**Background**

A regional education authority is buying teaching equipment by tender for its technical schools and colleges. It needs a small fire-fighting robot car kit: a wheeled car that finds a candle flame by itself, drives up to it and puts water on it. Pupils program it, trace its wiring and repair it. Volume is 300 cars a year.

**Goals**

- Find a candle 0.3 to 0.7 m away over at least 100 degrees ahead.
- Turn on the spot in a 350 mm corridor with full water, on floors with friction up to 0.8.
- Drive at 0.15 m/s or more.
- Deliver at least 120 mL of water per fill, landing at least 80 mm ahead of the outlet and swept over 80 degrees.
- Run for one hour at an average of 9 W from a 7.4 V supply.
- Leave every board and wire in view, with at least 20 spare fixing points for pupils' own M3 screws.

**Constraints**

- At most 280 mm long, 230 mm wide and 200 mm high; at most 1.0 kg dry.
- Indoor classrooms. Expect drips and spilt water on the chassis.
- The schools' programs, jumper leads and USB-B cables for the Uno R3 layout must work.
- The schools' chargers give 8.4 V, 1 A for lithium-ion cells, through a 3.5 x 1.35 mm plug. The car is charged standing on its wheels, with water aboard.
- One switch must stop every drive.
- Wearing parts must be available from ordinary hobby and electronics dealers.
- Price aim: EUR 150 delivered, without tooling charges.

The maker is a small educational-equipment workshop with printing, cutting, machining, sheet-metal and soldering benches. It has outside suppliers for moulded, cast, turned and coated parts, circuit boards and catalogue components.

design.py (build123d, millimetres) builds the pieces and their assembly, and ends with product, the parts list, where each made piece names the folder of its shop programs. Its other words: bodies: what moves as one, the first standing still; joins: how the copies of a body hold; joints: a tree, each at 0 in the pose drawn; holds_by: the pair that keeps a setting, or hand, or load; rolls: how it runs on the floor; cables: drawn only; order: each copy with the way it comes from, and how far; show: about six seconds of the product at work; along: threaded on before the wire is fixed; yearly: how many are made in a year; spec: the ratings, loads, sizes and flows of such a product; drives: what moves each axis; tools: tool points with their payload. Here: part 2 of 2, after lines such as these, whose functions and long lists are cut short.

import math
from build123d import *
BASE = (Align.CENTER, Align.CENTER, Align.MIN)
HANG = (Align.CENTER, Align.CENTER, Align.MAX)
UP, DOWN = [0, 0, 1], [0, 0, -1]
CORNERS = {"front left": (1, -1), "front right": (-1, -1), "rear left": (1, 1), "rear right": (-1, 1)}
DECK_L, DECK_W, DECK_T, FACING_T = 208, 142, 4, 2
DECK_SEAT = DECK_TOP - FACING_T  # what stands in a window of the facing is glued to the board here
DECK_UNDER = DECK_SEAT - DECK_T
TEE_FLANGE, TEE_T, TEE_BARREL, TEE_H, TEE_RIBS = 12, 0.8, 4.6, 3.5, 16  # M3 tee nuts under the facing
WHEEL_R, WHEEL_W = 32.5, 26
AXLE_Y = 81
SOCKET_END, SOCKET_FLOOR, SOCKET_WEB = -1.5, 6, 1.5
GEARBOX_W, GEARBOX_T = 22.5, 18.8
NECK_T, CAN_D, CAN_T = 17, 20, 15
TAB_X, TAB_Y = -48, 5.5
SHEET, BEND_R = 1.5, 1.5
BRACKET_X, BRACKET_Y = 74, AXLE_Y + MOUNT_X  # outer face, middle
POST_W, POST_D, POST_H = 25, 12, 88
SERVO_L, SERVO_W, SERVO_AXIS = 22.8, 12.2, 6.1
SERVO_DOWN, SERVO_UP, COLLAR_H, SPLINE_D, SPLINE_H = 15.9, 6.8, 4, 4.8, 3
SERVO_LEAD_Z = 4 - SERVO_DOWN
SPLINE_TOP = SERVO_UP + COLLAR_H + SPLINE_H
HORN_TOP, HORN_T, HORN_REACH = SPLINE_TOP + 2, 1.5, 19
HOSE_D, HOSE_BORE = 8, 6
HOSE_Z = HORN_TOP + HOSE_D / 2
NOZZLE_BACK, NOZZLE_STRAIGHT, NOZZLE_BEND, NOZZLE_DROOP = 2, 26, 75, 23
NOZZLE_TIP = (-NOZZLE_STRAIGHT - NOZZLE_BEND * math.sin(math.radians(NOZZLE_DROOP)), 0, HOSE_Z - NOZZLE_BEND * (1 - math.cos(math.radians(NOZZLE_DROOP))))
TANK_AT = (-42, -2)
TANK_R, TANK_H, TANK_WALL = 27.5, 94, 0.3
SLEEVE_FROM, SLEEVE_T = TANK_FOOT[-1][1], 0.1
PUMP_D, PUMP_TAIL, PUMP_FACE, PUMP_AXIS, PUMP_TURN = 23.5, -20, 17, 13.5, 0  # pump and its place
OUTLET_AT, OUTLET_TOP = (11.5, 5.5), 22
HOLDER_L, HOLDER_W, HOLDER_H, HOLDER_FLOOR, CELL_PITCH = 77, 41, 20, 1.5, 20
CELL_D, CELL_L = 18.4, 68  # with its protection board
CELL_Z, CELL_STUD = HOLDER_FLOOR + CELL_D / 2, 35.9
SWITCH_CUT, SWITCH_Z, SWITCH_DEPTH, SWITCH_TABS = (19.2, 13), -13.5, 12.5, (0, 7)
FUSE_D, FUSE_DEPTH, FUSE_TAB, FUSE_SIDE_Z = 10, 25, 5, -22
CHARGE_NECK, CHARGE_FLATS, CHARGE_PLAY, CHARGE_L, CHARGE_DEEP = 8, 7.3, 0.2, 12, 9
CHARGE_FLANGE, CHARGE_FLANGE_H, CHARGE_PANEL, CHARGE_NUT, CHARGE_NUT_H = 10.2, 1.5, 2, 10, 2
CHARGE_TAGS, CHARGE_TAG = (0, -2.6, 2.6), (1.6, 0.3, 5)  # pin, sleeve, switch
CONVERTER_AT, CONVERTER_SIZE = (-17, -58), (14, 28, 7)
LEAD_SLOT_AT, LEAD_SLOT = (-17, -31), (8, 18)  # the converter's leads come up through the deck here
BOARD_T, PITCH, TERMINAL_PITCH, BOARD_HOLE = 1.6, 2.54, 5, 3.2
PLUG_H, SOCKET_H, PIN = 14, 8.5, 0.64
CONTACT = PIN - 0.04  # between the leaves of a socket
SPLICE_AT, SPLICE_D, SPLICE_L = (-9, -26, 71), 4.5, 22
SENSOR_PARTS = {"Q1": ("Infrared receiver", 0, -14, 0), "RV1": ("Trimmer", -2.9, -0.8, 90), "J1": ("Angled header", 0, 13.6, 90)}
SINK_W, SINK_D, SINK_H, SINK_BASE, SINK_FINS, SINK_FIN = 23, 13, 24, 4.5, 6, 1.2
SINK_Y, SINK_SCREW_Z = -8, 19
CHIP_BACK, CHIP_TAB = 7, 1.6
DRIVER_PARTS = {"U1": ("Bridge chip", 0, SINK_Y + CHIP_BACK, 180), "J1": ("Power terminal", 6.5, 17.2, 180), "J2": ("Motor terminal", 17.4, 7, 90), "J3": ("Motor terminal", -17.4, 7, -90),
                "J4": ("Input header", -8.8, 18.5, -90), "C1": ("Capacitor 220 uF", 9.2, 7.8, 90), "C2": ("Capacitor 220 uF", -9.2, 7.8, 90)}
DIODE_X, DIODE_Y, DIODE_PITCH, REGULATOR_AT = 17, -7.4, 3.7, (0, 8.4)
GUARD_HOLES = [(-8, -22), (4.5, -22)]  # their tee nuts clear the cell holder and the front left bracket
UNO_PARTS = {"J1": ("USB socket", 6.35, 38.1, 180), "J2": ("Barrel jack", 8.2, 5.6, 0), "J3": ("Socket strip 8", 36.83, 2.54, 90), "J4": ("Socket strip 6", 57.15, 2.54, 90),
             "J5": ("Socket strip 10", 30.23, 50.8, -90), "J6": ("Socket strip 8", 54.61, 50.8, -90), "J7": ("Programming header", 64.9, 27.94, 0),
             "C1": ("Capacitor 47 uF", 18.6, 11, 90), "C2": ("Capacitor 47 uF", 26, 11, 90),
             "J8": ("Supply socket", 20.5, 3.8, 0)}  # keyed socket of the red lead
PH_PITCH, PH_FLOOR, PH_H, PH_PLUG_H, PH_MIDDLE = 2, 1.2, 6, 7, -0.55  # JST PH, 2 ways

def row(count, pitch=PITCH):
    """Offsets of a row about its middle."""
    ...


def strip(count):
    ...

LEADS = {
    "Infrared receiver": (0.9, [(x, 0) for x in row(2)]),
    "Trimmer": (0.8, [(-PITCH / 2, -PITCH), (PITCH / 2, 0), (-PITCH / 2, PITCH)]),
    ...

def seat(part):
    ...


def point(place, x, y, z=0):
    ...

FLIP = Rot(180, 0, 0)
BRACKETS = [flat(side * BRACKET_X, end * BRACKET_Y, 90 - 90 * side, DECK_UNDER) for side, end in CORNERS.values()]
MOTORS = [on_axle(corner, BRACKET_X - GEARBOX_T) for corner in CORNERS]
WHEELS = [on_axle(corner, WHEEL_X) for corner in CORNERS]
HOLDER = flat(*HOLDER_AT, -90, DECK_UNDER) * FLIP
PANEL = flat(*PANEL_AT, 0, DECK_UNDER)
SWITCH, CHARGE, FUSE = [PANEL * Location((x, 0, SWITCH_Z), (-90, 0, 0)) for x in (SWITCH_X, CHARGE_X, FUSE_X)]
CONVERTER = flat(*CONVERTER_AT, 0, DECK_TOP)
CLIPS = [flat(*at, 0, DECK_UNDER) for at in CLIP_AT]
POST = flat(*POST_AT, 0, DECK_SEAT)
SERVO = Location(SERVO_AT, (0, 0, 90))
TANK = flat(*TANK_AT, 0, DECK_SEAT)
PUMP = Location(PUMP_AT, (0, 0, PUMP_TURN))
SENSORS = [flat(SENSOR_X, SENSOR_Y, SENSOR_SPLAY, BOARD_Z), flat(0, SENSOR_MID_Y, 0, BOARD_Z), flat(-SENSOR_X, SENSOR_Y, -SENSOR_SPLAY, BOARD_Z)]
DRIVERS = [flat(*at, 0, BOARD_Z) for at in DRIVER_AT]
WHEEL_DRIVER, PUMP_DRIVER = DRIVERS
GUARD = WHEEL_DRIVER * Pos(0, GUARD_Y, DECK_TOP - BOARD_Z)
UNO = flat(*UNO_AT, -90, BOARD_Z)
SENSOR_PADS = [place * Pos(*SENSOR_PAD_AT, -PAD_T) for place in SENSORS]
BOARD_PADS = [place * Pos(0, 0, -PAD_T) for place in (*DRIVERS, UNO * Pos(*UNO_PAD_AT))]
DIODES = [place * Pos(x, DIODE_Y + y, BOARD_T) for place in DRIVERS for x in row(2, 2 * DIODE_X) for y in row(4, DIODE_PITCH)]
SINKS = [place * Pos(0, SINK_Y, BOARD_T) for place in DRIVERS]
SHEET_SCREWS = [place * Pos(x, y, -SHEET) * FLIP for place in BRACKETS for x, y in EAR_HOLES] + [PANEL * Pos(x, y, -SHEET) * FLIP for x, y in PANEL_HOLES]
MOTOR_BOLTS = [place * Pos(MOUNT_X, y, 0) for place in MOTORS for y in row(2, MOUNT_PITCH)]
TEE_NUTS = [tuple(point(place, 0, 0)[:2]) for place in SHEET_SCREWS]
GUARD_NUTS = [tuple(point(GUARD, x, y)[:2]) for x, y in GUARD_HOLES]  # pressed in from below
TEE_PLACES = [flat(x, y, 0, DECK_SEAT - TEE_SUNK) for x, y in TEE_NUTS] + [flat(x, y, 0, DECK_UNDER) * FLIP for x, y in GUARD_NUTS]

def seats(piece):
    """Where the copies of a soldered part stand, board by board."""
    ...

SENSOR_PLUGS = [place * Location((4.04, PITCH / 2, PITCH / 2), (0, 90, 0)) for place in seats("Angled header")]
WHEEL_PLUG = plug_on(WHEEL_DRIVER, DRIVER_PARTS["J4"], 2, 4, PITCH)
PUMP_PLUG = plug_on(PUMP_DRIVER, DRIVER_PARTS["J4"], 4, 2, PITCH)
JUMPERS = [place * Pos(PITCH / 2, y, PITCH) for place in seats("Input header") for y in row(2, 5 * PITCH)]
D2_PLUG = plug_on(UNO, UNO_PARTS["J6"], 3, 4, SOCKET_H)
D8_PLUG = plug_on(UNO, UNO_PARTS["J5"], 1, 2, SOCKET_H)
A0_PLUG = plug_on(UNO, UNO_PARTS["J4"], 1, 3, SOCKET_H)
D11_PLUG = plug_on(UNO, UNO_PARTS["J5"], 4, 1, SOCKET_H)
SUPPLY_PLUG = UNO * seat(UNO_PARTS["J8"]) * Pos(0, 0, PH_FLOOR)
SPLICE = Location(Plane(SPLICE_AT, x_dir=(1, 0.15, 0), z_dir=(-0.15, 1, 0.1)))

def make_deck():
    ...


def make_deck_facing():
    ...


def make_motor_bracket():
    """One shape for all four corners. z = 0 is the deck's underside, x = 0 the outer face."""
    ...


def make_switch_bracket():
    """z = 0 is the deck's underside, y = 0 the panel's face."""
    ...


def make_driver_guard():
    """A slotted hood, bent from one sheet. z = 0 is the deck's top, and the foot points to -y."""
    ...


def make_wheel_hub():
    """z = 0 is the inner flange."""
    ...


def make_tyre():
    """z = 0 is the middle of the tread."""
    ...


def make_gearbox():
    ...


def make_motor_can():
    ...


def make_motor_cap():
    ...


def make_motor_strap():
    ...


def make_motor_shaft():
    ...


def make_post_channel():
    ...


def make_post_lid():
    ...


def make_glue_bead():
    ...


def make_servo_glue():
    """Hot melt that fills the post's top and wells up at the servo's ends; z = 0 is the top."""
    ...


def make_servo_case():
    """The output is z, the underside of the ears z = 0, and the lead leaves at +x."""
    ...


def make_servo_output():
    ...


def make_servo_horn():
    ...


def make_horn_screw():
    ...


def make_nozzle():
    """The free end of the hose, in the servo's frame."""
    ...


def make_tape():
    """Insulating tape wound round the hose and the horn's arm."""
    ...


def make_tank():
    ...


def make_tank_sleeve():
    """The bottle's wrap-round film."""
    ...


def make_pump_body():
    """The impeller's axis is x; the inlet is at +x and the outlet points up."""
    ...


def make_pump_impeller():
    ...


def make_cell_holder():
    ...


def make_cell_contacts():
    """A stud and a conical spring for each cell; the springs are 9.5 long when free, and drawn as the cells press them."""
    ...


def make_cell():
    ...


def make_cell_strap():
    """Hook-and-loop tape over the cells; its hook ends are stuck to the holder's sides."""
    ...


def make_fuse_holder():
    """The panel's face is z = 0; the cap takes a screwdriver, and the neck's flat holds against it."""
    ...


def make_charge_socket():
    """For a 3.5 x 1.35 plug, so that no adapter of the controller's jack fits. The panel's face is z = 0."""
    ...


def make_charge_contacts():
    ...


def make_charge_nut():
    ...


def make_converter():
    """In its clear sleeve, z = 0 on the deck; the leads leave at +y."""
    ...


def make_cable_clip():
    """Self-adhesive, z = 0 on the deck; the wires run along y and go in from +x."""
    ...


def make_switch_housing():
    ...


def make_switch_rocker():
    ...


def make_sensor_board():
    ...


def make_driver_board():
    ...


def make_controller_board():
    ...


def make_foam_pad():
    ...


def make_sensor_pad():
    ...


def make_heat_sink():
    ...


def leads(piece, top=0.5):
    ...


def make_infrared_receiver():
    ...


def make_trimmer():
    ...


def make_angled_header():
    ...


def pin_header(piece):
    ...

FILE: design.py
def make_input_header():
    return pin_header("Input header")


def make_programming_header():
    return pin_header("Programming header")


def socket_strip(ways):
    with BuildPart() as socket:
        Box(PITCH, ways * PITCH, SOCKET_H, align=BASE)
        with Locations(*[(x, y, SOCKET_H) for x, y in strip(ways)]):
            Box(CONTACT, CONTACT, 6.5, align=HANG, mode=Mode.SUBTRACT)
            Box(1.4, 1.4, 0.6, align=HANG, mode=Mode.SUBTRACT)
        add(leads(f"Socket strip {ways}"))
    return socket.part


def make_socket_strip_6():
    return socket_strip(6)


def make_socket_strip_8():
    return socket_strip(8)


def make_socket_strip_10():
    return socket_strip(10)


def terminal(piece):
    """Screw terminal of 5 mm pitch; the wires go in at -y."""
    pins = LEADS[piece][1]
    with BuildPart() as block:
        with BuildSketch(Plane.YZ):
            Polygon((-3.8, 0), (3.8, 0), (3.8, 6.5), (2.6, 10), (-2.6, 10), (-3.8, 6), align=None)
        extrude(amount=len(pins) * TERMINAL_PITCH / 2, both=True)
        with Locations(*[(x, -3.8, 3) for x, y in pins]):
            Box(3.6, 10, 3.6, mode=Mode.SUBTRACT)
        with Locations(*[(x, 0, 10) for x, y in pins]):
            Hole(1.8, 1.8)
            Box(0.7, 3.4, 5.2, mode=Mode.SUBTRACT)  # slot of the screw
        add(leads(piece))
    return block.part


def make_power_terminal():
    return terminal("Power terminal")


def make_motor_terminal():
    return terminal("Motor terminal")


def make_bridge_chip():
    """L298N in an upright Multiwatt-15 case; its tab faces +y."""
    with BuildPart() as chip:
        with Locations((0, CHIP_BACK, 4.4)):
            Box(20, CHIP_TAB, 17.5, align=(Align.CENTER, Align.MAX, Align.MIN))
            Box(20, 4.8, 10.7, align=(Align.CENTER, Align.MAX, Align.MIN))
        with Locations((0, CHIP_BACK, SINK_SCREW_Z)):
            Cylinder(1.9, 4, rotation=(90, 0, 0), mode=Mode.SUBTRACT)
        add(leads("Bridge chip", 3))
        with Locations(*[(x, PITCH, 2.5) for x, y in LEADS["Bridge chip"][1]]):
            Box(0.7, 0.5, 2.2, align=BASE)
        with Locations(*[(x, 0, 2.5) for x, y in LEADS["Bridge chip"][1] if y < 0]):
            Box(0.7, 2 * PITCH, 0.5, align=BASE)
    return chip.part


def make_driver_diode():
    """SMA case."""
    with BuildPart() as diode:
        Box(4.3, 2.6, 2.2, align=BASE)
        chamfer(diode.edges().group_by(Axis.Z)[-1], 0.2)
        Box(5.2, 1.5, 1.1, align=BASE)
    return diode.part


def make_driver_regulator():
    """DPAK case, with its tab at -x."""
    with BuildPart() as regulator:
        Box(6.1, 6.5, 2.3, align=BASE)
        with Locations((-1, 0, 0)):
            Box(6.1, 5.3, 0.5, align=BASE)
        with Locations(*[(4, y, 0) for y in row(2, 4.6)]):
            Box(3, 0.8, 0.5, align=BASE)
    return regulator.part


def make_enable_jumper():
    with BuildPart() as jumper:
        Box(2 * PITCH, PITCH - 0.1, 6, align=BASE)
        with GridLocations(PITCH, 0, 2, 1):
            Box(PIN, PIN, 6, align=BASE, mode=Mode.SUBTRACT)
    return jumper.part


def capacitor(height):
    with BuildPart() as can:
        Box(6.6, 6.6, 1.2, align=BASE)
        Cylinder(3.15, height, align=BASE)
        fillet(can.edges().group_by(Axis.Z)[-1], 0.4)
    return can.part


def make_capacitor_220():
    return capacitor(7.7)


def make_capacitor_47():
    return capacitor(5.4)


def make_usb_socket():
    """USB type B; the mouth faces +x."""
    with BuildPart() as socket:
        with Locations((4.4, 0, 0)):
            Box(16.5, 12, 11, align=BASE)
        with BuildSketch(Plane.YZ.offset(12.65)):
            Polygon((-4.25, 1.6), (4.25, 1.6), (4.25, 7.9), (2.8, 9.4), (-2.8, 9.4), (-4.25, 7.9), align=None)
            with Locations((0, 5.5)):
                Rectangle(5.6, 3.2, mode=Mode.SUBTRACT)
        extrude(amount=-9, mode=Mode.SUBTRACT)
        add(leads("USB socket"))
    return socket.part


def make_barrel_jack():
    """For a 5.5 x 2.1 plug; the mouth faces -x."""
    with BuildPart() as jack:
        with BuildSketch(Plane.YZ.offset(-10.7)):
            with Locations((2.35, 0)):
                Rectangle(9, 11, align=(Align.CENTER, Align.MIN))
        extrude(amount=3.5)
        with BuildSketch(Plane.YZ.offset(-7.2)):
            with Locations((2.35, 0)):
                Rectangle(9, 6.5, align=(Align.CENTER, Align.MIN))
            with Locations((2.35, 6.5)):
                Circle(4)
        extrude(amount=11)
        with BuildSketch(Plane.YZ.offset(-10.7)):
            with Locations((2.35, 6.5)):
                Circle(3.15)
                Circle(1, mode=Mode.SUBTRACT)
        extrude(amount=10, mode=Mode.SUBTRACT)
        add(leads("Barrel jack", 4))
    return jack.part


def make_supply_socket():
    """JST PH, top entry; the slot in the wall at +y takes the plug's key."""
    with BuildPart() as socket:
        with Locations((0, PH_MIDDLE, 0)):
            Box(5.9, 4.5, PH_H, align=BASE)
        with Locations((0, PH_MIDDLE, PH_FLOOR)):
            Box(4.9, 3.5, PH_H, align=BASE, mode=Mode.SUBTRACT)
            Box(1.2, 3, PH_H, align=(Align.CENTER, Align.MIN, Align.MIN), mode=Mode.SUBTRACT)
        with Locations(*LEADS["Supply socket"][1]):
            Box(0.5, 0.5, PH_H - 1, align=BASE)
        add(leads("Supply socket"))
    return socket.part


def make_supply_plug():
    """z = 0 is the floor of its socket."""
    with BuildPart() as plug:
        with Locations((0, PH_MIDDLE, 0)):
            Box(4.7, 3.3, PH_PLUG_H, align=BASE)
            Box(1, 2.2, PH_PLUG_H, align=(Align.CENTER, Align.MIN, Align.MIN))  # key
        with Locations((0, PH_MIDDLE, PH_PLUG_H)):
            Box(5.8, 4.5, 1, align=HANG)
        with Locations(*LEADS["Supply socket"][1]):
            Box(0.46, 0.46, 4.2, align=BASE, mode=Mode.SUBTRACT)
            with Locations((0, 0, PH_PLUG_H)):
                Box(1.5, 1.5, 2, align=HANG, mode=Mode.SUBTRACT)
    return plug.part


def jumper_plug(ways, pins):
    """Crimp housing of 2.54 pitch; it mates at z = 0, and the wires leave at the top."""
    with BuildPart() as plug:
        Box(PITCH, ways * PITCH, PLUG_H, align=BASE)
        with Locations(*strip(ways)):
            if pins:
                Box(PIN, PIN, 6, align=HANG)
            else:
                Box(CONTACT, CONTACT, 6.5, align=BASE, mode=Mode.SUBTRACT)
            with Locations((0, 0, PLUG_H)):
                Box(1.8, 1.8, 3, align=HANG, mode=Mode.SUBTRACT)
            with Locations((PITCH / 2, 0, 6)):
                Box(0.6, 1.4, 4, mode=Mode.SUBTRACT)  # window of the contact's catch
    return plug.part


def make_socket_plug_2():
    return jumper_plug(2, False)


def make_socket_plug_3():
    return jumper_plug(3, False)


def make_socket_plug_4():
    return jumper_plug(4, False)


def make_pin_plug_1():
    return jumper_plug(1, True)


def make_pin_plug_2():
    return jumper_plug(2, True)


def make_pin_plug_3():
    return jumper_plug(3, True)


def make_pin_plug_4():
    return jumper_plug(4, True)


def make_splice():
    """Where the three sensors' supply wires are soldered together and taped."""
    with BuildPart() as splice:
        Cylinder(SPLICE_D / 2, SPLICE_L)
        fillet(splice.edges().filter_by(GeomType.CIRCLE), 0.6)
    return splice.part


# ---------------------------------------------------------------- screws and nuts

def pan_screw(d, length, head_d, head_h, point_l):
    with BuildPart() as screw:
        with BuildSketch(Plane.XZ):
            with BuildLine():
                Polyline((0.3 * head_d, head_h), (0, head_h), (0, -length), (max(d / 2 - point_l / 2, 0.2), -length), (d / 2, point_l - length), (d / 2, 0), (head_d / 2, 0), (head_d / 2, 0.45 * head_h))
                TangentArc((head_d / 2, 0.45 * head_h), (0.3 * head_d, head_h), tangent=(0, 1))
            make_face()
        revolve(axis=Axis.Z)
        with Locations((0, 0, head_h)):
            Box(d, d / 4, head_h, mode=Mode.SUBTRACT)
            Box(d / 4, d, head_h, mode=Mode.SUBTRACT)
    return screw.part


def make_motor_screw():
    """A button head, low enough for the wheel's flange to pass."""
    with BuildPart() as screw:
        with BuildSketch(Plane.XZ):
            with BuildLine():
                Polyline((1.3, 1.65), (0, 1.65), (0, -25), (1.3, -25), (1.5, -24.6), (1.5, 0), (2.85, 0), (2.85, 0.38))
                RadiusArc((2.85, 0.38), (1.3, 1.65), -3)
            make_face()
        revolve(axis=Axis.Z)
        with BuildSketch(Plane.XY.offset(1.65)):
            RegularPolygon(1, 6, major_radius=False)
        extrude(amount=-1.1, mode=Mode.SUBTRACT)
    return screw.part


def make_sink_screw():
    return pan_screw(3, 6, 5.6, 2.4, 0.4)


def make_bracket_screw():
    return pan_screw(3, 5, 5.6, 2.4, 0.4)


def make_guard_screw():
    return pan_screw(3, 8, 5.6, 2.4, 0.4)


def make_wheel_screw():
    return pan_screw(2.2, 6.5, 4.2, 1.8, 1.8)


def make_motor_nut():
    with BuildPart() as nut:
        with BuildSketch():
            RegularPolygon(2.75, 6, major_radius=False)
            Circle(1.5, mode=Mode.SUBTRACT)
        extrude(amount=2.9)
        Cylinder(2.7, 4, align=BASE)  # collar of the nylon ring
        Cylinder(1.5, 4, align=BASE, mode=Mode.SUBTRACT)
    return nut.part


def make_tee_nut():
    """The flange bears on z = 0, and the screw draws it onto the board; the knurled barrel goes down into its hole."""
    with BuildPart() as nut:
        Cylinder(TEE_BARREL / 2, TEE_H - TEE_T, align=HANG)
        chamfer(nut.edges().group_by(Axis.Z)[0], 0.4)
        with BuildSketch():
            with PolarLocations(TEE_BARREL / 2, TEE_RIBS):
                Rectangle(0.4, 0.4, rotation=45)
        extrude(amount=-TEE_H, mode=Mode.SUBTRACT)
        Cylinder(TEE_FLANGE / 2, TEE_T, align=BASE)
        with Locations((0, 0, TEE_T)):
            Hole(1.5)  # M3
    return nut.part


if __name__ == "__main__":
    bracket, hub, tyre = make_motor_bracket(), make_wheel_hub(), make_tyre()
    gearbox, can, cap, strap, shaft = make_gearbox(), make_motor_can(), make_motor_cap(), make_motor_strap(), make_motor_shaft()
    bracket_screw, motor_screw, motor_nut, wheel_screw = make_bracket_screw(), make_motor_screw(), make_motor_nut(), make_wheel_screw()
    tee_nut, sink_screw, cell, pad, sensor_pad, clip = make_tee_nut(), make_sink_screw(), make_cell(), make_foam_pad(), make_sensor_pad(), make_cable_clip()
    sensor_board, receiver, trimmer, angled_header = make_sensor_board(), make_infrared_receiver(), make_trimmer(), make_angled_header()
    driver_board, sink, chip, input_header = make_driver_board(), make_heat_sink(), make_bridge_chip(), make_input_header()
    power_terminal, motor_terminal, large_capacitor, small_capacitor = make_power_terminal(), make_motor_terminal(), make_capacitor_220(), make_capacitor_47()
    diode, regulator, jumper, guard_screw = make_driver_diode(), make_driver_regulator(), make_enable_jumper(), make_guard_screw()
    strip_8, sensor_plug = make_socket_strip_8(), make_socket_plug_3()
    assembly = Compound(children=[
        Location((0, 0, DECK_UNDER)) * make_deck(),  # Deck-1
        *[place * tee_nut for place in TEE_PLACES],  # Tee nut
        Location((0, 0, DECK_SEAT)) * make_deck_facing(),  # Deck facing-1
        *[place * bracket for place in BRACKETS],  # Motor bracket
        *[place * bracket_screw for place in SHEET_SCREWS],  # Bracket screw with thread lock
        *[place * gearbox for place in MOTORS],  # Gearbox
        *[place * can for place in MOTORS],  # Motor can
        *[place * cap for place in MOTORS],  # Motor end cap
        *[place * strap for place in MOTORS],  # Motor strap
        *[place * shaft for place in MOTORS],  # Motor shaft
        *[place * Pos(0, 0, GEARBOX_T) * motor_screw for place in MOTOR_BOLTS],  # Motor screw
        *[place * Pos(0, 0, -SHEET) * FLIP * motor_nut for place in MOTOR_BOLTS],  # Motor nut
        *[place * hub for place in WHEELS],  # Wheel hub
        *[place * Pos(0, 0, WHEEL_W / 2) * tyre for place in WHEELS],  # Tyre
        *[place * Pos(0, 0, SOCKET_FLOOR + SOCKET_WEB) * wheel_screw for place in WHEELS],  # Wheel screw
        HOLDER * make_cell_holder(),  # Cell holder-1
        HOLDER * make_cell_contacts(),  # Cell contacts-1
        *[HOLDER * Location((way * (CELL_STUD - CELL_L), way * CELL_PITCH / 2, CELL_Z), (0, 90 * way, 0)) * cell for way in (1, -1)],  # Cell
        HOLDER * make_cell_strap(),  # Cell strap-1
        *[place * clip for place in CLIPS],  # Cable clip
        PANEL * make_switch_bracket(),  # Switch bracket-1
        FUSE * make_fuse_holder(),  # Fuse holder-1
        CHARGE * make_charge_socket(),  # Charging socket-1
        CHARGE * make_charge_contacts(),  # Charging socket contacts-1
        CHARGE * Pos(0, 0, CHARGE_PANEL - SHEET) * make_charge_nut(),  # Charging socket nut-1
        CONVERTER * make_converter(),  # Step-down converter-1
        SWITCH * make_switch_housing(),  # Main switch-1
        SWITCH * make_switch_rocker(),  # Switch rocker-1
        POST * make_post_channel(),  # Post channel-1
        POST * Pos(0, 0, FACING_T) * make_post_lid(),  # Post lid-1
        POST * Pos(0, 0, FACING_T) * make_glue_bead(),  # Glue bead-1
        POST * Pos(0, 0, POST_H) * make_servo_glue(),  # Servo glue-1
        SERVO * make_servo_case(),  # Servo case-1
        SERVO * make_servo_output(),  # Servo output-1
        SERVO * make_servo_horn(),  # Servo horn-1
        SERVO * Pos(0, 0, HORN_TOP - 1.4) * make_horn_screw(),  # Horn screw-1
        SERVO * make_nozzle(),  # Hose nozzle-1
        SERVO * make_tape(),  # Tape-1
        TANK * make_tank(),  # Tank-1
        TANK * Pos(0, 0, SLEEVE_FROM) * make_tank_sleeve(),  # Tank sleeve-1
        PUMP * make_pump_body(),  # Pump body-1
        PUMP * make_pump_impeller(),  # Pump impeller-1
        *[place * pad for place in BOARD_PADS],  # Foam pad
        *[place * sensor_pad for place in SENSOR_PADS],  # Sensor pad
        *[place * sensor_board for place in SENSORS],  # Flame sensor board
        *[place * receiver for place in seats("Infrared receiver")],  # Infrared receiver
        *[place * trimmer for place in seats("Trimmer")],  # Trimmer
        *[place * angled_header for place in seats("Angled header")],  # Angled header
        *[place * driver_board for place in DRIVERS],  # Driver board
        *[place * sink for place in SINKS],  # Heat sink
        *[place * chip for place in seats("Bridge chip")],  # Bridge chip
        *[place * Location((0, CHIP_TAB, SINK_SCREW_Z), (-90, 0, 0)) * sink_screw for place in SINKS],  # Sink screw with thread lock
        *[place * power_terminal for place in seats("Power terminal")],  # Power terminal
        *[place * motor_terminal for place in seats("Motor terminal")],  # Motor terminal
        *[place * input_header for place in seats("Input header")],  # Input header
        *[place * large_capacitor for place in seats("Capacitor 220 uF")],  # Capacitor 220 uF
        *[place * diode for place in DIODES],  # Driver diode
        *[place * Pos(*REGULATOR_AT, BOARD_T) * regulator for place in DRIVERS],  # Driver regulator
        *[place * jumper for place in JUMPERS],  # Enable jumper
        GUARD * make_driver_guard(),  # Driver guard-1
        *[GUARD * Pos(x, y, SHEET) * guard_screw for x, y in GUARD_HOLES],  # Guard screw with thread lock
        UNO * make_controller_board(),  # Controller board-1
        seats("USB socket")[0] * make_usb_socket(),  # USB socket-1
        seats("Barrel jack")[0] * make_barrel_jack(),  # Barrel jack-1
        seats("Supply socket")[0] * make_supply_socket(),  # Supply socket-1
        seats("Socket strip 6")[0] * make_socket_strip_6(),  # Socket strip 6-1
        *[place * strip_8 for place in seats("Socket strip 8")],  # Socket strip 8
        seats("Socket strip 10")[0] * make_socket_strip_10(),  # Socket strip 10-1
        seats("Programming header")[0] * make_programming_header(),  # Programming header-1
        *[place * small_capacitor for place in seats("Capacitor 47 uF")],  # Capacitor 47 uF
        *[place * sensor_plug for place in SENSOR_PLUGS],  # Sensor plug
        WHEEL_PLUG * make_socket_plug_4(),  # Wheel driver plug-1
        PUMP_PLUG * make_socket_plug_2(),  # Pump driver plug-1
        D2_PLUG * make_pin_plug_4(),  # Wheel output plug-1
        D8_PLUG * make_pin_plug_2(),  # Double plug-1
        SUPPLY_PLUG * make_supply_plug(),  # Supply plug-1
        A0_PLUG * make_pin_plug_3(),  # Sensor input plug-1
        D11_PLUG * make_pin_plug_1(),  # Servo plug-1
        SPLICE * make_splice(),  # Wire splice-1
    ])


# ---------------------------------------------------------------- wiring

SIGNAL_D, POWER_D = 1.3, 1.5
RED, BLACK, ORANGE, YELLOW, GREEN, BLUE = "#b5342c pvc", "black pvc", "#d9772b pvc", "#d6cc45 pvc", "#1f7a4d pvc", "#2a4590 pvc"
WHITE, GREY, PURPLE, BROWN, HOSE = "#e2e0d8 pvc", "#9aa09c pvc", "#5d3594 pvc", "#7a4028 pvc", "#cfcba6 pvc"


def port(place, at, way, body="frame"):
    """The end of a wire on a part, and the way that it leaves."""
    start = Vector(point(place, *at))
    return body, list(start), [round(v, 3) for v in Vector(point(place, *(Vector(at) + Vector(way) * 100))).sub(start).normalized()]


def plug_port(place, ways, pin):
    return port(place, (*strip(ways)[pin - 1], PLUG_H - 1), (0, 0, 1))


def screw_port(board, reference, pin, across=0, up=0):
    part = DRIVER_PARTS[reference]
    return port(board * seat(part), (LEADS[part[0]][1][pin - 1][0] + 0.85 * across, -2, 3 + 0.85 * up), (0, -1, 0))


def tab_port(motor, side, way):
    return port(MOTORS[motor], (TAB_X, side * TAB_Y, GEARBOX_T / 2 + CAN_T / 2 + 2), way)


def wire(d, finish, start, through, end, shift=(0, 0, 0)):
    between = [["frame", list(Vector(p) + Vector(shift))] for p in through]
    return {"d": d, "finish": finish, "through": [list(start), *between, [end[0], end[1], [-v for v in end[2]]]]}


def copies(piece, count=None, first=1):
    return [f"{piece}-{i}" for i in range(first, first + (count or len(seats(piece))))]


SENSOR_LEADS = [[(34, -61, 62), (18, -54, 67), (0, -48, 70)], [(-1, -58, 61), (-4, -50, 66)], [(-36, -58, 61), (-20, -52, 65), (-10, -48, 69)]]
SENSOR_SIGNALS = [[(36, -58, 62), (26, -43, 66), (14, -24, 72), (7, -4, 80)], [(3, -55, 63), (7, -33, 68), (4, -12, 76)], [(-38, -55, 60), (-20, -38, 65), (-13, -14, 68), (-4, -2, 80)]]
SIGNAL_ARCH = [(2, 1, 98), (4, 10, 111), (7, 30, 113), (9.5, 48, 100)]
SERVO_LEAD = [(14, -58, 137), (12, -38, 109), (10, -22, 101), (8, 10, 78), (2, 39, 69), (-8, 49, 76)]
PUMP_SHEATH = [(-56, 0, 102), (-51, 6, 128), (-44, 17, 148)]
PUMP_LEAD = PUMP_SHEATH + [(-42, 39, 153), (-45, 72, 143), (-50, 94, 121), (-56, 91, 105), (-63, 78, 91), (-68, 66, 70)]
PUMP_SIGNALS = [(-46, 75, 88), (-37, 75, 103), (-19, 73, 119), (0, 71, 129), (27, 68, 130), (45, 65, 115), (55, 64, 94)]
WHEEL_SIGNALS = [(25.5, 19, 86), (31, 31, 97), (40, 45, 100), (50, 49, 97), (55, 41, 92), (48, 30, 87), (36, 25, 87), (27, 30, 96), (36, 39, 105), (48, 46, 105), (57, 49, 94)]  # with its spare length in a loop
SUPPLY_LINK = [(-23, 84, 59.5), (-13, 84, 58), (-8, 70, 56), (-5, 34, 55.5), (3, 25, 55.5), (18, 26, 56), (33, 29, 58)]
UNO_SUPPLY = [(-22, 85, 65), (-14, 85, 73), (-3, 86, 81), (8, 85, 78)]
REAR_EDGE = [(-40, 92, 44), (-39, 106, 45), (-37, 108.5, 52), (-35, 102, 57)]
LEFT_LEADS = [(62, 7, 59), (68, 16, 59), (75, 25, 60), (82, 31, 55), (82, 33, 46)]
RIGHT_LEADS = [(5, 6, 63), (-3, 14, 73), (-18, 28, 87), (-38, 40, 89), (-56, 40, 84), (-70, 27, 68), (-81, 25, 55), (-82, 30, 46)]
HOSE_RUN = [(-33, 12, 108), (-31, 11, 134), (-21, -3, 152), (-8, -25, 161), (4, -47, 170)]  # bowed, so that it follows the whole sweep


def splice_port(end, across):
    return port(SPLICE, (across, 0, end * SPLICE_L / 2), (0, 0, end))


def servo_port(across):
    return port(SERVO, (SERVO_AXIS - 1, across, SERVO_LEAD_Z), (1, 0, 0))


def holder_port(side, across=0):
    return port(HOLDER, (-HOLDER_L / 2, side * (CELL_PITCH / 2 + across), 5), (-1, 0, 0))


def switch_port(tab, across=0):
    return port(SWITCH, (SWITCH_TABS[tab], across, -SWITCH_DEPTH - 7.5), DOWN)


def charge_port(tag):
    return port(CHARGE, (0, CHARGE_TAGS[tag], -CHARGE_L - CHARGE_TAG[2]), DOWN)


def converter_port(across):
    return port(CONVERTER, (across, CONVERTER_SIZE[1] / 2, CONVERTER_SIZE[2] / 2), (0, 1, 0))


def supply_port(pin):
    return port(SUPPLY_PLUG, (*LEADS["Supply socket"][1][pin - 1], PH_PLUG_H - 1), UP)


def through_clip(clip, side):
    return [point(clip, side * 0.8, y, -3) for y in row(4, 4.5)]


def converter_way(side):
    """Forward under the deck, and up through the slot to the converter."""
    x, y = LEAD_SLOT_AT[0] + 2 * side, LEAD_SLOT_AT[1]
    return [(4 * side - 24, 42, 43), *through_clip(CLIPS[3], 2 * side)[::-1], (x, y + 13, 44), (x, y, 50)]


def round_rear_edge(side):
    return through_clip(CLIPS[2], 2 * side) + [(x + 2 * side, y, z) for x, y, z in REAR_EDGE]


def motor_wires(terminal, rear, front, leads_down, side):
    """From the driver to the rear motor of one side, and on to the front one. That lies the other way up, so the two links cross."""
    wires = []
    for pin, high in ((1, -1), (2, 1)):
        z = WHEEL_R + high * TAB_Y
        rise = [[(side * 68, end * 26, WHEEL_R + 2 + end * high * TAB_Y), (side * 54 + high, end * 20, 41 + end * high)] for end in (1, -1)]
        link = rise[0] + (rise[1] + through_clip(CLIPS[front], high))[::-1]
        below = [(side * 80, 33, z + 1)] * (high < 0)
        wires.append(wire(POWER_D, WHITE, screw_port(WHEEL_DRIVER, terminal, pin), leads_down + below, tab_port(rear, side * high, (0, 0, 1)), (-0.6 * high * side, 0.8 * high, 0)))
        wires.append(wire(POWER_D, WHITE, tab_port(rear, side * high, (-1, 0, 0)), link, tab_port(front, side * high, (-1, 0, 0))))
    return wires


cables = [
    wire(POWER_D, RED, holder_port(-1), [(21, 57, 39)], port(FUSE, (0, 0, -FUSE_DEPTH - FUSE_TAB), DOWN)),
    wire(POWER_D, RED, port(FUSE, (-FUSE_D / 2 - 1, 0, FUSE_SIDE_Z), (-1, 0, 0)), [(7, 72, 31), (0, 67, 31), (-7, 70, 32)], switch_port(1, 1)),
    wire(SIGNAL_D, RED, charge_port(0), [(3, 75, 34), (-2, 71, 34.5), (-7, 73, 34.5)], switch_port(1, -1)),
    wire(SIGNAL_D, BLACK, charge_port(1), [(4, 68, 38.5), (4, 58, 41)], holder_port(1, -2)),
    wire(POWER_D, RED, switch_port(0, -1), [(-18, 68, 36), (-26, 58, 40), (-35, 57, 43), *round_rear_edge(1), (-26, 89, 61)], screw_port(PUMP_DRIVER, "J1", 1, -1, 1)),
    wire(POWER_D, BLACK, holder_port(1), [(-2, 57, 43), (-14, 58, 45), (-27, 54, 45.5), (-37, 55, 45), *round_rear_edge(0), (-32, 88, 57)], screw_port(PUMP_DRIVER, "J1", 2, 1, -1)),
    wire(SIGNAL_D, RED, switch_port(0, 1), [(-17, 66, 33), (-22, 54, 39), *converter_way(0)], converter_port(0)),
    wire(SIGNAL_D, BLACK, holder_port(1, 2), [(-3, 54, 41), (-10, 55, 41), (-18, 51, 42.5), *converter_way(1)], converter_port(2)),
    wire(SIGNAL_D, ORANGE, converter_port(-2), [*converter_way(-1)[::-1], (-31, 49, 43), (-39, 54, 43), *round_rear_edge(-1), (-36, 88, 57)], screw_port(PUMP_DRIVER, "J1", 3, 1, -1)),
    wire(POWER_D, RED, screw_port(PUMP_DRIVER, "J1", 1, -1, -1), SUPPLY_LINK + [(42, 28, 59)], screw_port(WHEEL_DRIVER, "J1", 1, -1, -1), (0, -1, 0)),
    wire(POWER_D, BLACK, screw_port(PUMP_DRIVER, "J1", 2, -1, -1), [(-29, 83, 58)] + SUPPLY_LINK, screw_port(WHEEL_DRIVER, "J1", 2, 1, -1), (1.2, 2, -1.2)),
    wire(SIGNAL_D, ORANGE, screw_port(PUMP_DRIVER, "J1", 3, -1, -1), [(-34, 81, 60)] + SUPPLY_LINK[:-1] + [(26, 23, 58)], screw_port(WHEEL_DRIVER, "J1", 3, 1, -1), (2.6, 4, -0.8)),
    wire(SIGNAL_D, RED, screw_port(PUMP_DRIVER, "J1", 1, 1, 1), UNO_SUPPLY, supply_port(1), (0, -0.7, 0.7)),
    wire(SIGNAL_D, BROWN, screw_port(PUMP_DRIVER, "J1", 2, -1, 1), [(-28, 83, 63)] + UNO_SUPPLY, supply_port(2), (-0.7, 0.7, -0.7)),
    *motor_wires("J2", 2, 0, LEFT_LEADS, 1),
    *motor_wires("J3", 3, 1, RIGHT_LEADS, -1),
    *[wire(SIGNAL_D, colour, plug_port(WHEEL_PLUG, 4, pin), WHEEL_SIGNALS, plug_port(D2_PLUG, 4, pin), (-0.9 * step, 0.9 * step, 0.6 * step)) for pin, colour, step in zip((1, 2, 3, 4), (RED, PURPLE, GREY, PURPLE), row(4, 1))],
    *[wire(SIGNAL_D, GREY, plug_port(PUMP_PLUG, 2, pin), PUMP_SIGNALS, plug_port(D8_PLUG, 2, pin), (0, step, step)) for pin, step in zip((1, 2), row(2, 2))],
    *[wire(SIGNAL_D, colour, port(PUMP, (PUMP_TAIL + 5, step, 14), UP), PUMP_LEAD, screw_port(PUMP_DRIVER, "J3", pin), (0, step, 0)) for pin, colour, step in zip((2, 1), (BLACK, BROWN), row(2, 1.4))],
    {"d": 3, "finish": BLACK, "through": [list(port(PUMP, (PUMP_TAIL + 5, 0, 14), UP)), *[["frame", list(p)] for p in PUMP_SHEATH]]},  # sheath of the pump's pair
    *[wire(SIGNAL_D, YELLOW, plug_port(plug, 3, 3), way + [(x + step, y, z - step) for x, y, z in SIGNAL_ARCH], plug_port(A0_PLUG, 3, pin))
      for plug, way, pin, step in zip(SENSOR_PLUGS, SENSOR_SIGNALS, (3, 2, 1), row(3, -1.8))],
    *[wire(SIGNAL_D, colour, plug_port(plug, 3, pin), way, splice_port(-1, step), (step, step, 0)) for plug, way in zip(SENSOR_PLUGS, SENSOR_LEADS) for pin, colour, step in zip((1, 2), (GREEN, BLUE), row(2, 1.6))],
    *[wire(SIGNAL_D, colour, splice_port(1, step), [(-10, 3, 76), (-5, 21, 80), (7, 31, 85), (23, 34, 84), (35, 31, 76), (36, 27, 65)], screw_port(WHEEL_DRIVER, "J1", pin, 1, 1), (step, 0, -step))
      for pin, colour, step in zip((3, 2), (GREEN, BLUE), row(2, 1.6))],
    *[wire(1.1, colour, servo_port(-step), SERVO_LEAD + [(-20, 58, 87), (-32, 68, 88), (-37, 81, 78), (-35, 85, 66)], screw_port(PUMP_DRIVER, "J1", pin, 1, 1), (step, 0, 0)) for pin, colour, step in ((2, BROWN, -1.2), (3, RED, 0))],
    wire(1.1, ORANGE, servo_port(-1.2), SERVO_LEAD + [(-12, 66, 76), (6, 80, 76), (29, 80, 83), (50, 73, 90)], plug_port(D11_PLUG, 1, 1), (1.2, 0, 0)),
    wire(HOSE_D, HOSE, port(PUMP, (*OUTLET_AT, OUTLET_TOP - 10), UP), HOSE_RUN, port(SERVO, (NOZZLE_BACK, 0, HOSE_Z), (1, 0, 0), "nozzle")),
]

TT_MOTOR = "yellow TT (BO) gear motor 1:120 with strap, 3-6 V, 80 rpm, 0.17 N m and 1 A at stall"
TT_WHEEL = "wheel 65 x 26 for TT gear motors, five spokes, with rubber tyre"
BOTTLE = "PET drink bottle 250 mL, 55 across, with its wrap-round film"  # its top is cut off by hand
DRIVER = "L298N motor driver module, 2 A a channel, 43 x 43, with heat sink"
CHARGE_SOCKET = "DC barrel socket, panel 3.5 x 1.35, M8, 12 V 1 A"
MICRO_SERVO = "hobby servo micro 9 g, plastic gears, potentiometer, 4.8 V, 0.18 N m"
WATER_PUMP = "submersible water pump with DC motor 3-6 V, 0.3 A, 1.4 L/min"
CELL_HOLDER = "battery holder 2 x 18650, 77 x 41 x 20, leads, 7.4 V"
ROCKER_SWITCH = "rectangular rocker switch 21 x 15, cut-out 19.2 x 13, 1-pole, 6 A"


def bought(name, material, finish, grams, **more):
    return {"bought": name, "material": material, "finish": finish, "grams": grams, **more}


def soldered(board, count, parts):
    """For each copy of a board, its name and those of the parts that are soldered on it."""
    names = [part[0] for part in parts.values()]
    return [(f"{board}-{i + 1}", [copy for piece in dict.fromkeys(names) for copy in copies(piece, names.count(piece), 1 + i * names.count(piece))]) for i in range(count)]


SOLDERED = soldered("Flame sensor board", 3, SENSOR_PARTS) + soldered("Controller board", 1, UNO_PARTS)
PADDED = [*zip(copies("Sensor pad", 3), copies("Flame sensor board", 3)), *zip(copies("Foam pad", 3), [*copies("Driver board", 2), "Controller board-1"])]
DRIVER_PIECES = {"Driver board": 1, "Heat sink": 1, "Bridge chip": 1, "Sink screw with thread lock": 1, "Power terminal": 1, "Motor terminal": 2, "Input header": 1,
                 "Capacitor 220 uF": 2, "Driver diode": 8, "Driver regulator": 1, "Enable jumper": 2}
PLUGGED = [*zip(copies("Sensor plug", 3), copies("Angled header")), ("Wheel driver plug-1", "Input header-1"), ("Pump driver plug-1", "Input header-2"),
           ("Wheel output plug-1", "Socket strip 8-2"), ("Double plug-1", "Socket strip 10-1"), ("Sensor input plug-1", "Socket strip 6-1"),
           ("Servo plug-1", "Socket strip 10-1"), ("Supply plug-1", "Supply socket-1")]


def put(names, way=None, travel=30, **more):
    return {"put": names, **({"from": way, "travel": travel} if way else {}), **more}


def drive_steps(i, side):
    motor = [f"{piece}-{i}" for piece in ("Gearbox", "Motor can", "Motor end cap", "Motor strap", "Motor shaft")]
    return [{"group": f"drive {i}", "steps": [put([f"Motor bracket-{i}"]), put(motor, [side, 0, 0]), put(copies("Motor screw", 2, 2 * i - 1), [side, 0, 0]), put(copies("Motor nut", 2, 2 * i - 1), [-side, 0, 0], 10)]},
            put([f"@drive {i}"], DOWN), put(copies("Bracket screw with thread lock", 2, 2 * i - 1), DOWN)]


def wheel_steps(i, side):
    return [put([f"Wheel hub-{i}", f"Tyre-{i}"], [side, 0, 0]), put([f"Wheel screw-{i}"], [side, 0, 0])]


def board_steps(board, parts):
    return [{"group": board, "steps": [put([board]), *[put([part], UP, 15) for part in parts]]}, put([f"@{board}"], UP)]


NUMBERED = [(i + 1, corner, *CORNERS[corner]) for i, corner in enumerate(CORNERS)]

product = {
    "name": "Fire-fighting robot car",
    "yearly": 300,
    "pieces": {
        "Deck": {"folder": "deck", "material": "MDF", "finish": "MDF"},
        "Deck facing": {"folder": "deck_facing", "material": "ABS", "finish": "#e9dfe2 plastic"},
        "Motor bracket": {"folder": "motor_bracket", "material": "steel DC01", "finish": "zinc steel"},
        "Switch bracket": {"folder": "switch_bracket", "material": "steel DC01", "finish": "zinc steel"},
        "Driver guard": {"folder": "driver_guard", "material": "steel DC01", "finish": "zinc steel"},
        "Post channel": {"folder": "post_channel", "material": "PVC", "finish": "#9a9096 plastic"},
        "Post lid": {"folder": "post_lid", "material": "PVC", "finish": "#9a9096 plastic"},
        "Foam pad": {"folder": "foam_pad", "material": "foam", "finish": "white foam"},
        "Sensor pad": {"folder": "sensor_pad", "material": "foam", "finish": "white foam"},
        "Flame sensor board": {"folder": "sensor_board", "material": "FR4", "finish": "#14578a plastic"},
        "Controller board": {"folder": "controller_board", "material": "FR4", "finish": "#1c5580 plastic"},
        "Wheel hub": bought(TT_WHEEL, "ABS", "#d9a606 plastic", 10),
        "Tyre": bought(TT_WHEEL, "rubber NR", "black rubber", 20),
        "Tank": bought(BOTTLE, "PET", "clear", 8),
        "Tank sleeve": bought(BOTTLE, "PET", "#12599c plastic", 0.9, inside="white plastic", flexible=True),
        "Driver board": bought(DRIVER, "FR4", "#b8261f plastic", 5.3),
        "Heat sink": bought(DRIVER, "aluminium 6063-T6", "black anodised", 10.5, threads=[{"male": False, "d": 3, "pitch": 0.5, "from": [0, 0, SINK_SCREW_Z], "to": [0, -SINK_BASE, SINK_SCREW_Z]}]),
        "Bridge chip": bought(DRIVER, "epoxy", "#26262a plastic", 5),
        "Sink screw with thread lock": bought(DRIVER, "steel", "zinc steel", 0.7, threads=[{"male": True, "d": 3, "pitch": 0.5, "from": [0, 0, 0], "to": [0, 0, -6]}]),
        "Power terminal": bought(DRIVER, "PA6", "#2468c0 plastic", 2.4),
        "Motor terminal": bought(DRIVER, "PA6", "#2468c0 plastic", 1.6),
        "Input header": bought(DRIVER, "PBT", "black plastic", 0.5),
        "Capacitor 220 uF": bought(DRIVER, "aluminium", "aluminium", 0.4),
        "Driver diode": bought(DRIVER, "epoxy", "black plastic", 0.06),
        "Driver regulator": bought(DRIVER, "epoxy", "black plastic", 0.3),
        "Enable jumper": bought(DRIVER, "PBT", "black plastic", 0.1),
        "Gearbox": bought(TT_MOTOR, "ABS", "#e0b50a plastic", 11),
        "Motor can": bought(TT_MOTOR, "zinc steel", "zinc steel", 15.5),
        "Motor end cap": bought(TT_MOTOR, "PA6", "black plastic", 1.5),
        "Motor strap": bought(TT_MOTOR, "PC", "clear", 0.4, flexible=True),
        "Motor shaft": bought(TT_MOTOR, "PA6", "white plastic", 0.8),
        "Servo case": bought(MICRO_SERVO, "PC", "#1f3fa8 plastic", 8.3),
        "Servo output": bought(MICRO_SERVO, "acetal (POM)", "white plastic", 0.3, threads=[{"male": False, "d": 2, "pitch": 0.4, "from": [0, 0, SPLINE_TOP], "to": [0, 0, SPLINE_TOP - 4.5]}]),
        "Servo horn": bought("single-arm servo horn, 21-tooth spline 4.8", "PA6", "white plastic", 0.3),
        "Horn screw": bought("servo horn screw M2 x 4", "steel", "zinc steel", 0.2, threads=[{"male": True, "d": 2, "pitch": 0.4, "from": [0, 0, 0], "to": [0, 0, -4]}]),
        "Hose nozzle": bought("soft PVC hose 6 x 8, its free end", "PVC", HOSE, 1.6, flexible=True),  # one hose with the last of the cables, with no joint between
        "Tape": bought("PVC insulating tape 19 mm", "PVC", "black plastic", 0.3, flexible=True),
        "Glue bead": bought("hot-melt glue, EVA resin", "resin", "#ddd2c0 plastic", 0.3),  # EVA, laid hot from a gun; resin is the nearest material

        "Servo glue": bought("hot-melt glue, EVA resin", "resin", "#ddd2c0 plastic", 1.2),
        "Pump body": bought(WATER_PUMP, "ABS", "#d8d0b4 plastic", 27),
        "Pump impeller": bought(WATER_PUMP, "acetal (POM)", "white plastic", 1),
        "Cell holder": bought(CELL_HOLDER, "ABS", "black plastic", 13.2),
        "Cell contacts": bought(CELL_HOLDER, "spring steel, nickel plated", "nickel", 1.3, flexible=True),
        "Cell": bought("protected lithium-ion cell 18650, 3.7 V 2.2 Ah", "steel", "#2d6fc0 plastic", 45),
        "Cell strap": bought("self-adhesive hook-and-loop tape 20 mm", "fabric", "black fabric", 1, flexible=True),
        "Fuse holder": bought("snap-in panel fuse holder 5 x 20 for a D-hole 12.7, with slow fuse T 3.15 A", "PA6", "black plastic", 4.5),
        "Charging socket": bought(CHARGE_SOCKET, "PA6-GF30", "black plastic", 0.79, threads=[{"male": True, "d": CHARGE_NECK, "pitch": 0.75, "from": [0, 0, -CHARGE_L], "to": [0, 0, 0]}]),
        "Charging socket contacts": bought(CHARGE_SOCKET, "brass, nickel plated", "nickel", 0.18),
        "Charging socket nut": bought(CHARGE_SOCKET, "brass, nickel plated", "nickel", 0.62,
                                      threads=[{"male": False, "d": CHARGE_NECK, "pitch": 0.75, "from": [0, 0, -CHARGE_PANEL - CHARGE_NUT_H], "to": [0, 0, -CHARGE_PANEL]}]),
        "Step-down converter": bought("step-down converter module (UBEC), 5.5 to 26 V in, 5 V 3 A out, in a clear sleeve, with leads", "FR4", "#1f7a4d plastic", 5),  # the board's colour, seen through the sleeve
        "Cable clip": bought("self-adhesive cable clip 10 x 10", "PA6", "white plastic", 0.3),
        "Main switch": bought(ROCKER_SWITCH, "PA6", "black plastic", 3),
        "Switch rocker": bought(ROCKER_SWITCH, "PA6", "#b5342c plastic", 1),
        "Infrared receiver": bought("infrared flame phototransistor 5 mm, 760-1100 nm", "epoxy", "black plastic", 0.3),
        "Trimmer": bought("trimmer potentiometer 10k, 7 mm", "PBT", "#2f6fc4 plastic", 0.5),
        "Angled header": bought("pin header 1x4, 2.54 mm pitch, angled", "PBT", "black plastic", 0.3),
        "Programming header": bought("pin header 2x3, 2.54 mm pitch", "PBT", "black plastic", 0.4),
        "Capacitor 47 uF": bought("electrolytic capacitor 47 uF 25 V, 6.3 x 5.4", "aluminium", "aluminium", 0.3),
        "USB socket": bought("USB type B socket", "brass, nickel plated", "nickel", 3.3),
        "Barrel jack": bought("barrel jack socket 5.5 x 2.1", "PBT", "black plastic", 1.3),
        "Supply socket": bought("JST PH socket, 2-way, keyed, 2 A", "PA6", "black plastic", 0.1),
        "Supply plug": bought("JST PH plug, 2-way, keyed, 2 A", "PA6", "#2b2829 plastic", 0.1),
        "Socket strip 6": bought("pin header, female 1x6, 2.54 mm pitch, 8.5 mm high", "PBT", "black plastic", 0.5),
        "Socket strip 8": bought("pin header, female 1x8, 2.54 mm pitch, 8.5 mm high", "PBT", "black plastic", 0.6),
        "Socket strip 10": bought("pin header, female 1x10, 2.54 mm pitch, 8.5 mm high", "PBT", "black plastic", 0.8),
        "Sensor plug": bought("jumper plug, female, 3-way, 2.54 mm pitch", "PA6", "#2b2829 plastic", 0.4),
        "Wheel driver plug": bought("jumper plug, female, 4-way, 2.54 mm pitch", "PA6", "#2b2829 plastic", 0.5),
        "Pump driver plug": bought("jumper plug, female, 2-way, 2.54 mm pitch", "PA6", "#2b2829 plastic", 0.3),
        "Wheel output plug": bought("jumper plug, male, 4-way, 2.54 mm pitch", "PA6", "#2b2829 plastic", 0.5),
        "Double plug": bought("jumper plug, male, 2-way, 2.54 mm pitch", "PA6", "#2b2829 plastic", 0.3),
        "Sensor input plug": bought("jumper plug, male, 3-way, 2.54 mm pitch", "PA6", "#2b2829 plastic", 0.4),
        "Servo plug": bought("jumper plug, male, 1-way, 2.54 mm pitch", "PA6", "#2b2829 plastic", 0.15),
        "Wire splice": bought("taped solder splice, 2-pole", "PVC", "black plastic", 0.4),  # two soldered joints, each insulated, taped together
        "Tee nut": bought("press-in tee nut M3 x 3.5, knurled barrel 4.6, flange 12, steel", "mild steel", "zinc steel", 0.9, threads=[{"male": False, "d": 3, "pitch": 0.5, "from": [0, 0, TEE_T - TEE_H], "to": [0, 0, TEE_T]}]),
        "Bracket screw with thread lock": {"bought": "ISO7045 M3x5"},
        "Guard screw with thread lock": {"bought": "ISO7045 M3x8"},
        "Wheel screw": {"bought": "TAPPING 2.2x6.5"},
        "Motor screw": {"bought": "ISO7380 M3x25"},
        "Motor nut": {"bought": "ISO10511 M3"},
    },
    "bodies": {
        "frame": ["Deck-1"],
        **{f"{corner} wheel": [f"{piece}-{i}" for piece in ("Motor shaft", "Wheel hub", "Tyre", "Wheel screw")] for i, corner, side, end in NUMBERED},
        "nozzle": ["Servo output-1", "Servo horn-1", "Horn screw-1", "Hose nozzle-1", "Tape-1"],
        "impeller": ["Pump impeller-1"],
        "rocker": ["Switch rocker-1"],
    },
    "joins": [
        ["Main switch-1", "Switch bracket-1", "snap"],
        ["Fuse holder-1", "Switch bracket-1", "snap"],
        ["Post lid-1", "Post channel-1", "snap"],
        *[[copy, "Deck-1", "press"] for copy in copies("Tee nut", len(TEE_PLACES))],
        ["Deck facing-1", "Deck-1", "glue"],  # contact adhesive, which stays elastic
        *[[copy, "Deck-1", "glue"] for copy in copies("Cable clip", len(CLIPS))],
        *[[a, b, "glue"] for a in ("Post channel-1", "Post lid-1") for b in ("Glue bead-1", "Servo glue-1")],
        ["Post channel-1", "Deck-1", "glue"],
        *[[copy, "Deck facing-1", "glue"] for copy in ("Post lid-1", "Glue bead-1", "Step-down converter-1")],
        ["Servo case-1", "Servo glue-1", "glue"],
        ["Tape-1", "Hose nozzle-1", "glue"],  # wound tight and held by its own adhesive
        ["Tape-1", "Servo horn-1", "glue"],
        *[[cell, "Cell contacts-1", "clamp"] for cell in copies("Cell", 2)],  # each between a stud and a spring
        ["Cell strap-1", "Cell holder-1", "glue"],  # stuck on, and opened at its hooks for the cells
        ["Cell holder-1", "Deck-1", "glue"],
        ["Tank-1", "Deck-1", "glue"],
        ["Pump body-1", "Tank-1", "glue"],
        *[[pad, other, "glue"] for pad, board in PADDED for other in ("Deck-1", board)],  # adhesive on both faces, peeled to change a board
        *[[part, board, "solder"] for board, parts in SOLDERED for part in parts],
        *[[plug, socket, "press"] for plug, socket in PLUGGED],  # spring contacts, plugged by hand; single housings side by side are one plug
    ],
    "joints": [
        *[{"name": f"{corner} wheel", "type": "hinge", "on": "frame", "moves": f"{corner} wheel", "at": [side * BRACKET_X, end * AXLE_Y, WHEEL_R], "axis": [1, 0, 0]} for i, corner, side, end in NUMBERED],
        {"name": "sweep", "type": "hinge", "on": "frame", "moves": "nozzle", "at": point(SERVO, 0, 0, SERVO_UP + COLLAR_H), "axis": UP, "range": [-90, 90]},
        {"name": "pump", "type": "hinge", "on": "frame", "moves": "impeller", "at": point(PUMP, 4, 0), "axis": port(PUMP, (0, 0, 0), (1, 0, 0))[2]},
        {"name": "main switch", "type": "hinge", "on": "frame", "moves": "rocker", "at": point(SWITCH, 0, 0, 1), "axis": DOWN, "range": [0, 20], "holds_by": ["Main switch-1", "Switch rocker-1"]},
    ],
    "drives": [
        # The wheels' figures hold behind the driver, which leaves 5.3 V running and 3.8 V at stall. A turn on the spot with a full tank asks 0.046 N m of each.
        *[{"joint": f"{corner} wheel", "by": [f"Gearbox-{i}", f"Motor shaft-{i}"], "rated": 0.042, "peak": 0.1, "speed": 420} for i, corner, side, end in NUMBERED],
        {"joint": "sweep", "by": ["Servo case-1", "Servo output-1"], "rated": 0.06, "peak": 0.18, "speed": 500},
        {"joint": "pump", "by": ["Pump body-1", "Pump impeller-1"], "rated": 0.001, "peak": 0.003, "speed": 42000},
    ],
    # The tank holds 190 mL round the pump. The controller ramps the wheels over 0.3 s, which lifts the water by 2 mm. The open hose throws it 0.1 m past its tip.
    "tools": [{"on": "Tank-1", "at": [*TANK_AT, DECK_SEAT + TANK_WALL], "payload_kg": 0.18},
              {"on": "Hose nozzle-1", "at": point(SERVO, *NOZZLE_TIP), "payload_kg": 0.002}],  # the water in each
    "rolls": {"along": [0, -1, 0], "wheels": [[f"{corner} wheel", f"Tyre-{i}"] for i, corner, side, end in NUMBERED]},
    # Rails: 7.4 V from two protected cells through a slow 3.15 A fuse and the main switch to both drivers, the converter and the controller:
    #   0.95 A driving, 1.6 A turning, 2.1 A turning with pump and servo at work, 2.7 A with all wheels stalled.
    #   5 V 3 A from the converter, orange, to the servo (0.25 A running, 0.8 A at stall), the sensors (45 mA) and both drivers' logic (70 mA); the jumpers of the drivers' own regulators are off.
    # Controller: 50 mA by the keyed supply plug. That and the barrel jack each have a diode, so the jack feeds neither cells nor drives.
    # Charging: an 8.4 V 1 A lithium-ion charger in the rear socket, which lies between fuse and switch; the car stands on its wheels, switched off.
    # Left and right motors: wheel driver OUT1/2 and OUT3/4, two in parallel, 0.75 A turning, 1.3 A stalled, white pairs; inputs from D2 to D5, purple bundle.
    # Pump: pump driver OUT3/4, 0.3 A, brown and black pair; inputs from D8 and D9, grey pair.
    # Servo: pulses from D11, orange. Sensors: outputs to A0 to A2, yellow; 5 V green, ground blue. The main switch is the stop, and cuts every drive.
    # The last cable is the hose, 6 in the bore, pushed 10 onto the pump's outlet before the pump goes into the tank
    "cables": cables,
    "order": [
        put(["Deck-1"]), put(copies("Tee nut", len(TEE_NUTS)), UP, 10), put(copies("Tee nut", len(GUARD_NUTS), len(TEE_NUTS) + 1), DOWN, 10), put(["Deck facing-1"], UP),
        *[step for i, corner, side, end in NUMBERED for step in drive_steps(i, side)],
        put(["Cell holder-1", "Cell contacts-1"], DOWN),
        {"group": "panel", "steps": [put(["Switch bracket-1"]), put(["Charging socket-1", "Charging socket contacts-1"], [0, 1, 0]), put(["Charging socket nut-1"], [0, -1, 0]),
                                     put(["Main switch-1", "Switch rocker-1"], [0, 1, 0]), put(["Fuse holder-1"], [0, 1, 0], 40)]},
        put(["@panel"], DOWN), put(copies("Bracket screw with thread lock", 2, 9), DOWN), put(copies("Cable clip", len(CLIPS)), DOWN),
        put(["Post channel-1"], UP), put(["Post lid-1"], [-1, 0, 0], 15), put(["Glue bead-1"], in_place="poured"),
        put([pad for pad, board in PADDED], UP), put(["Step-down converter-1"], UP),
        *[put([copy for piece, count in DRIVER_PIECES.items() for copy in copies(piece, count, 1 + i * count)], UP) for i in range(len(DRIVERS))],
        put(["Driver guard-1"], UP, 40), put(copies("Guard screw with thread lock", len(GUARD_HOLES)), UP),
        *[step for board, parts in SOLDERED for step in board_steps(board, parts)],
        {"group": "tank", "steps": [put(["Tank-1", "Tank sleeve-1"]), put(["Pump body-1", "Pump impeller-1"], UP, 100)]},
        put(["@tank"], UP),
        put(["Servo glue-1"], in_place="poured"), put(["Servo case-1", "Servo output-1"], UP),
        put(["Servo horn-1"], UP), put(["Horn screw-1"], UP), put(["Hose nozzle-1"], UP), put(["Tape-1"], in_place="wound"),
        *[put([f"Sensor plug-{i + 1}"], port(place, (0, 0, 0), UP)[2], 8) for i, place in enumerate(SENSOR_PLUGS)],
        *[put([plug], UP, 15) for plug, socket in PLUGGED[3:]],
        *[step for i, corner, side, end in NUMBERED for step in wheel_steps(i, side)],
        put(["Wire splice-1"], in_place="wound"), put(copies("Cell", 2), DOWN), put(["Cell strap-1"], DOWN),
    ],
    "show": [
        {"move": {"main switch": 20}, "seconds": 0.4},
        {"move": {"roll": 220}, "seconds": 1.6},
        {"move": {"sweep": 50, "pump": 720}, "seconds": 0.8},
        {"move": {"sweep": -50, "pump": 2160}, "seconds": 1.4},
        {"move": {"sweep": 0, "pump": 2880}, "seconds": 0.8},
        {"move": {"roll": 0}, "seconds": 1.4},
    ],
    "spec": {"grams": 810, "volts": 7.4, "watts": 9, "run_hours": 1,  # the dry mass is an estimate
             "flows": [{"of": "water", "bar": 0.1, "in": point(PUMP, PUMP_FACE + 1, 0), "out": point(PUMP, *OUTLET_AT, OUTLET_TOP - 1), "bore": 3}]},
}
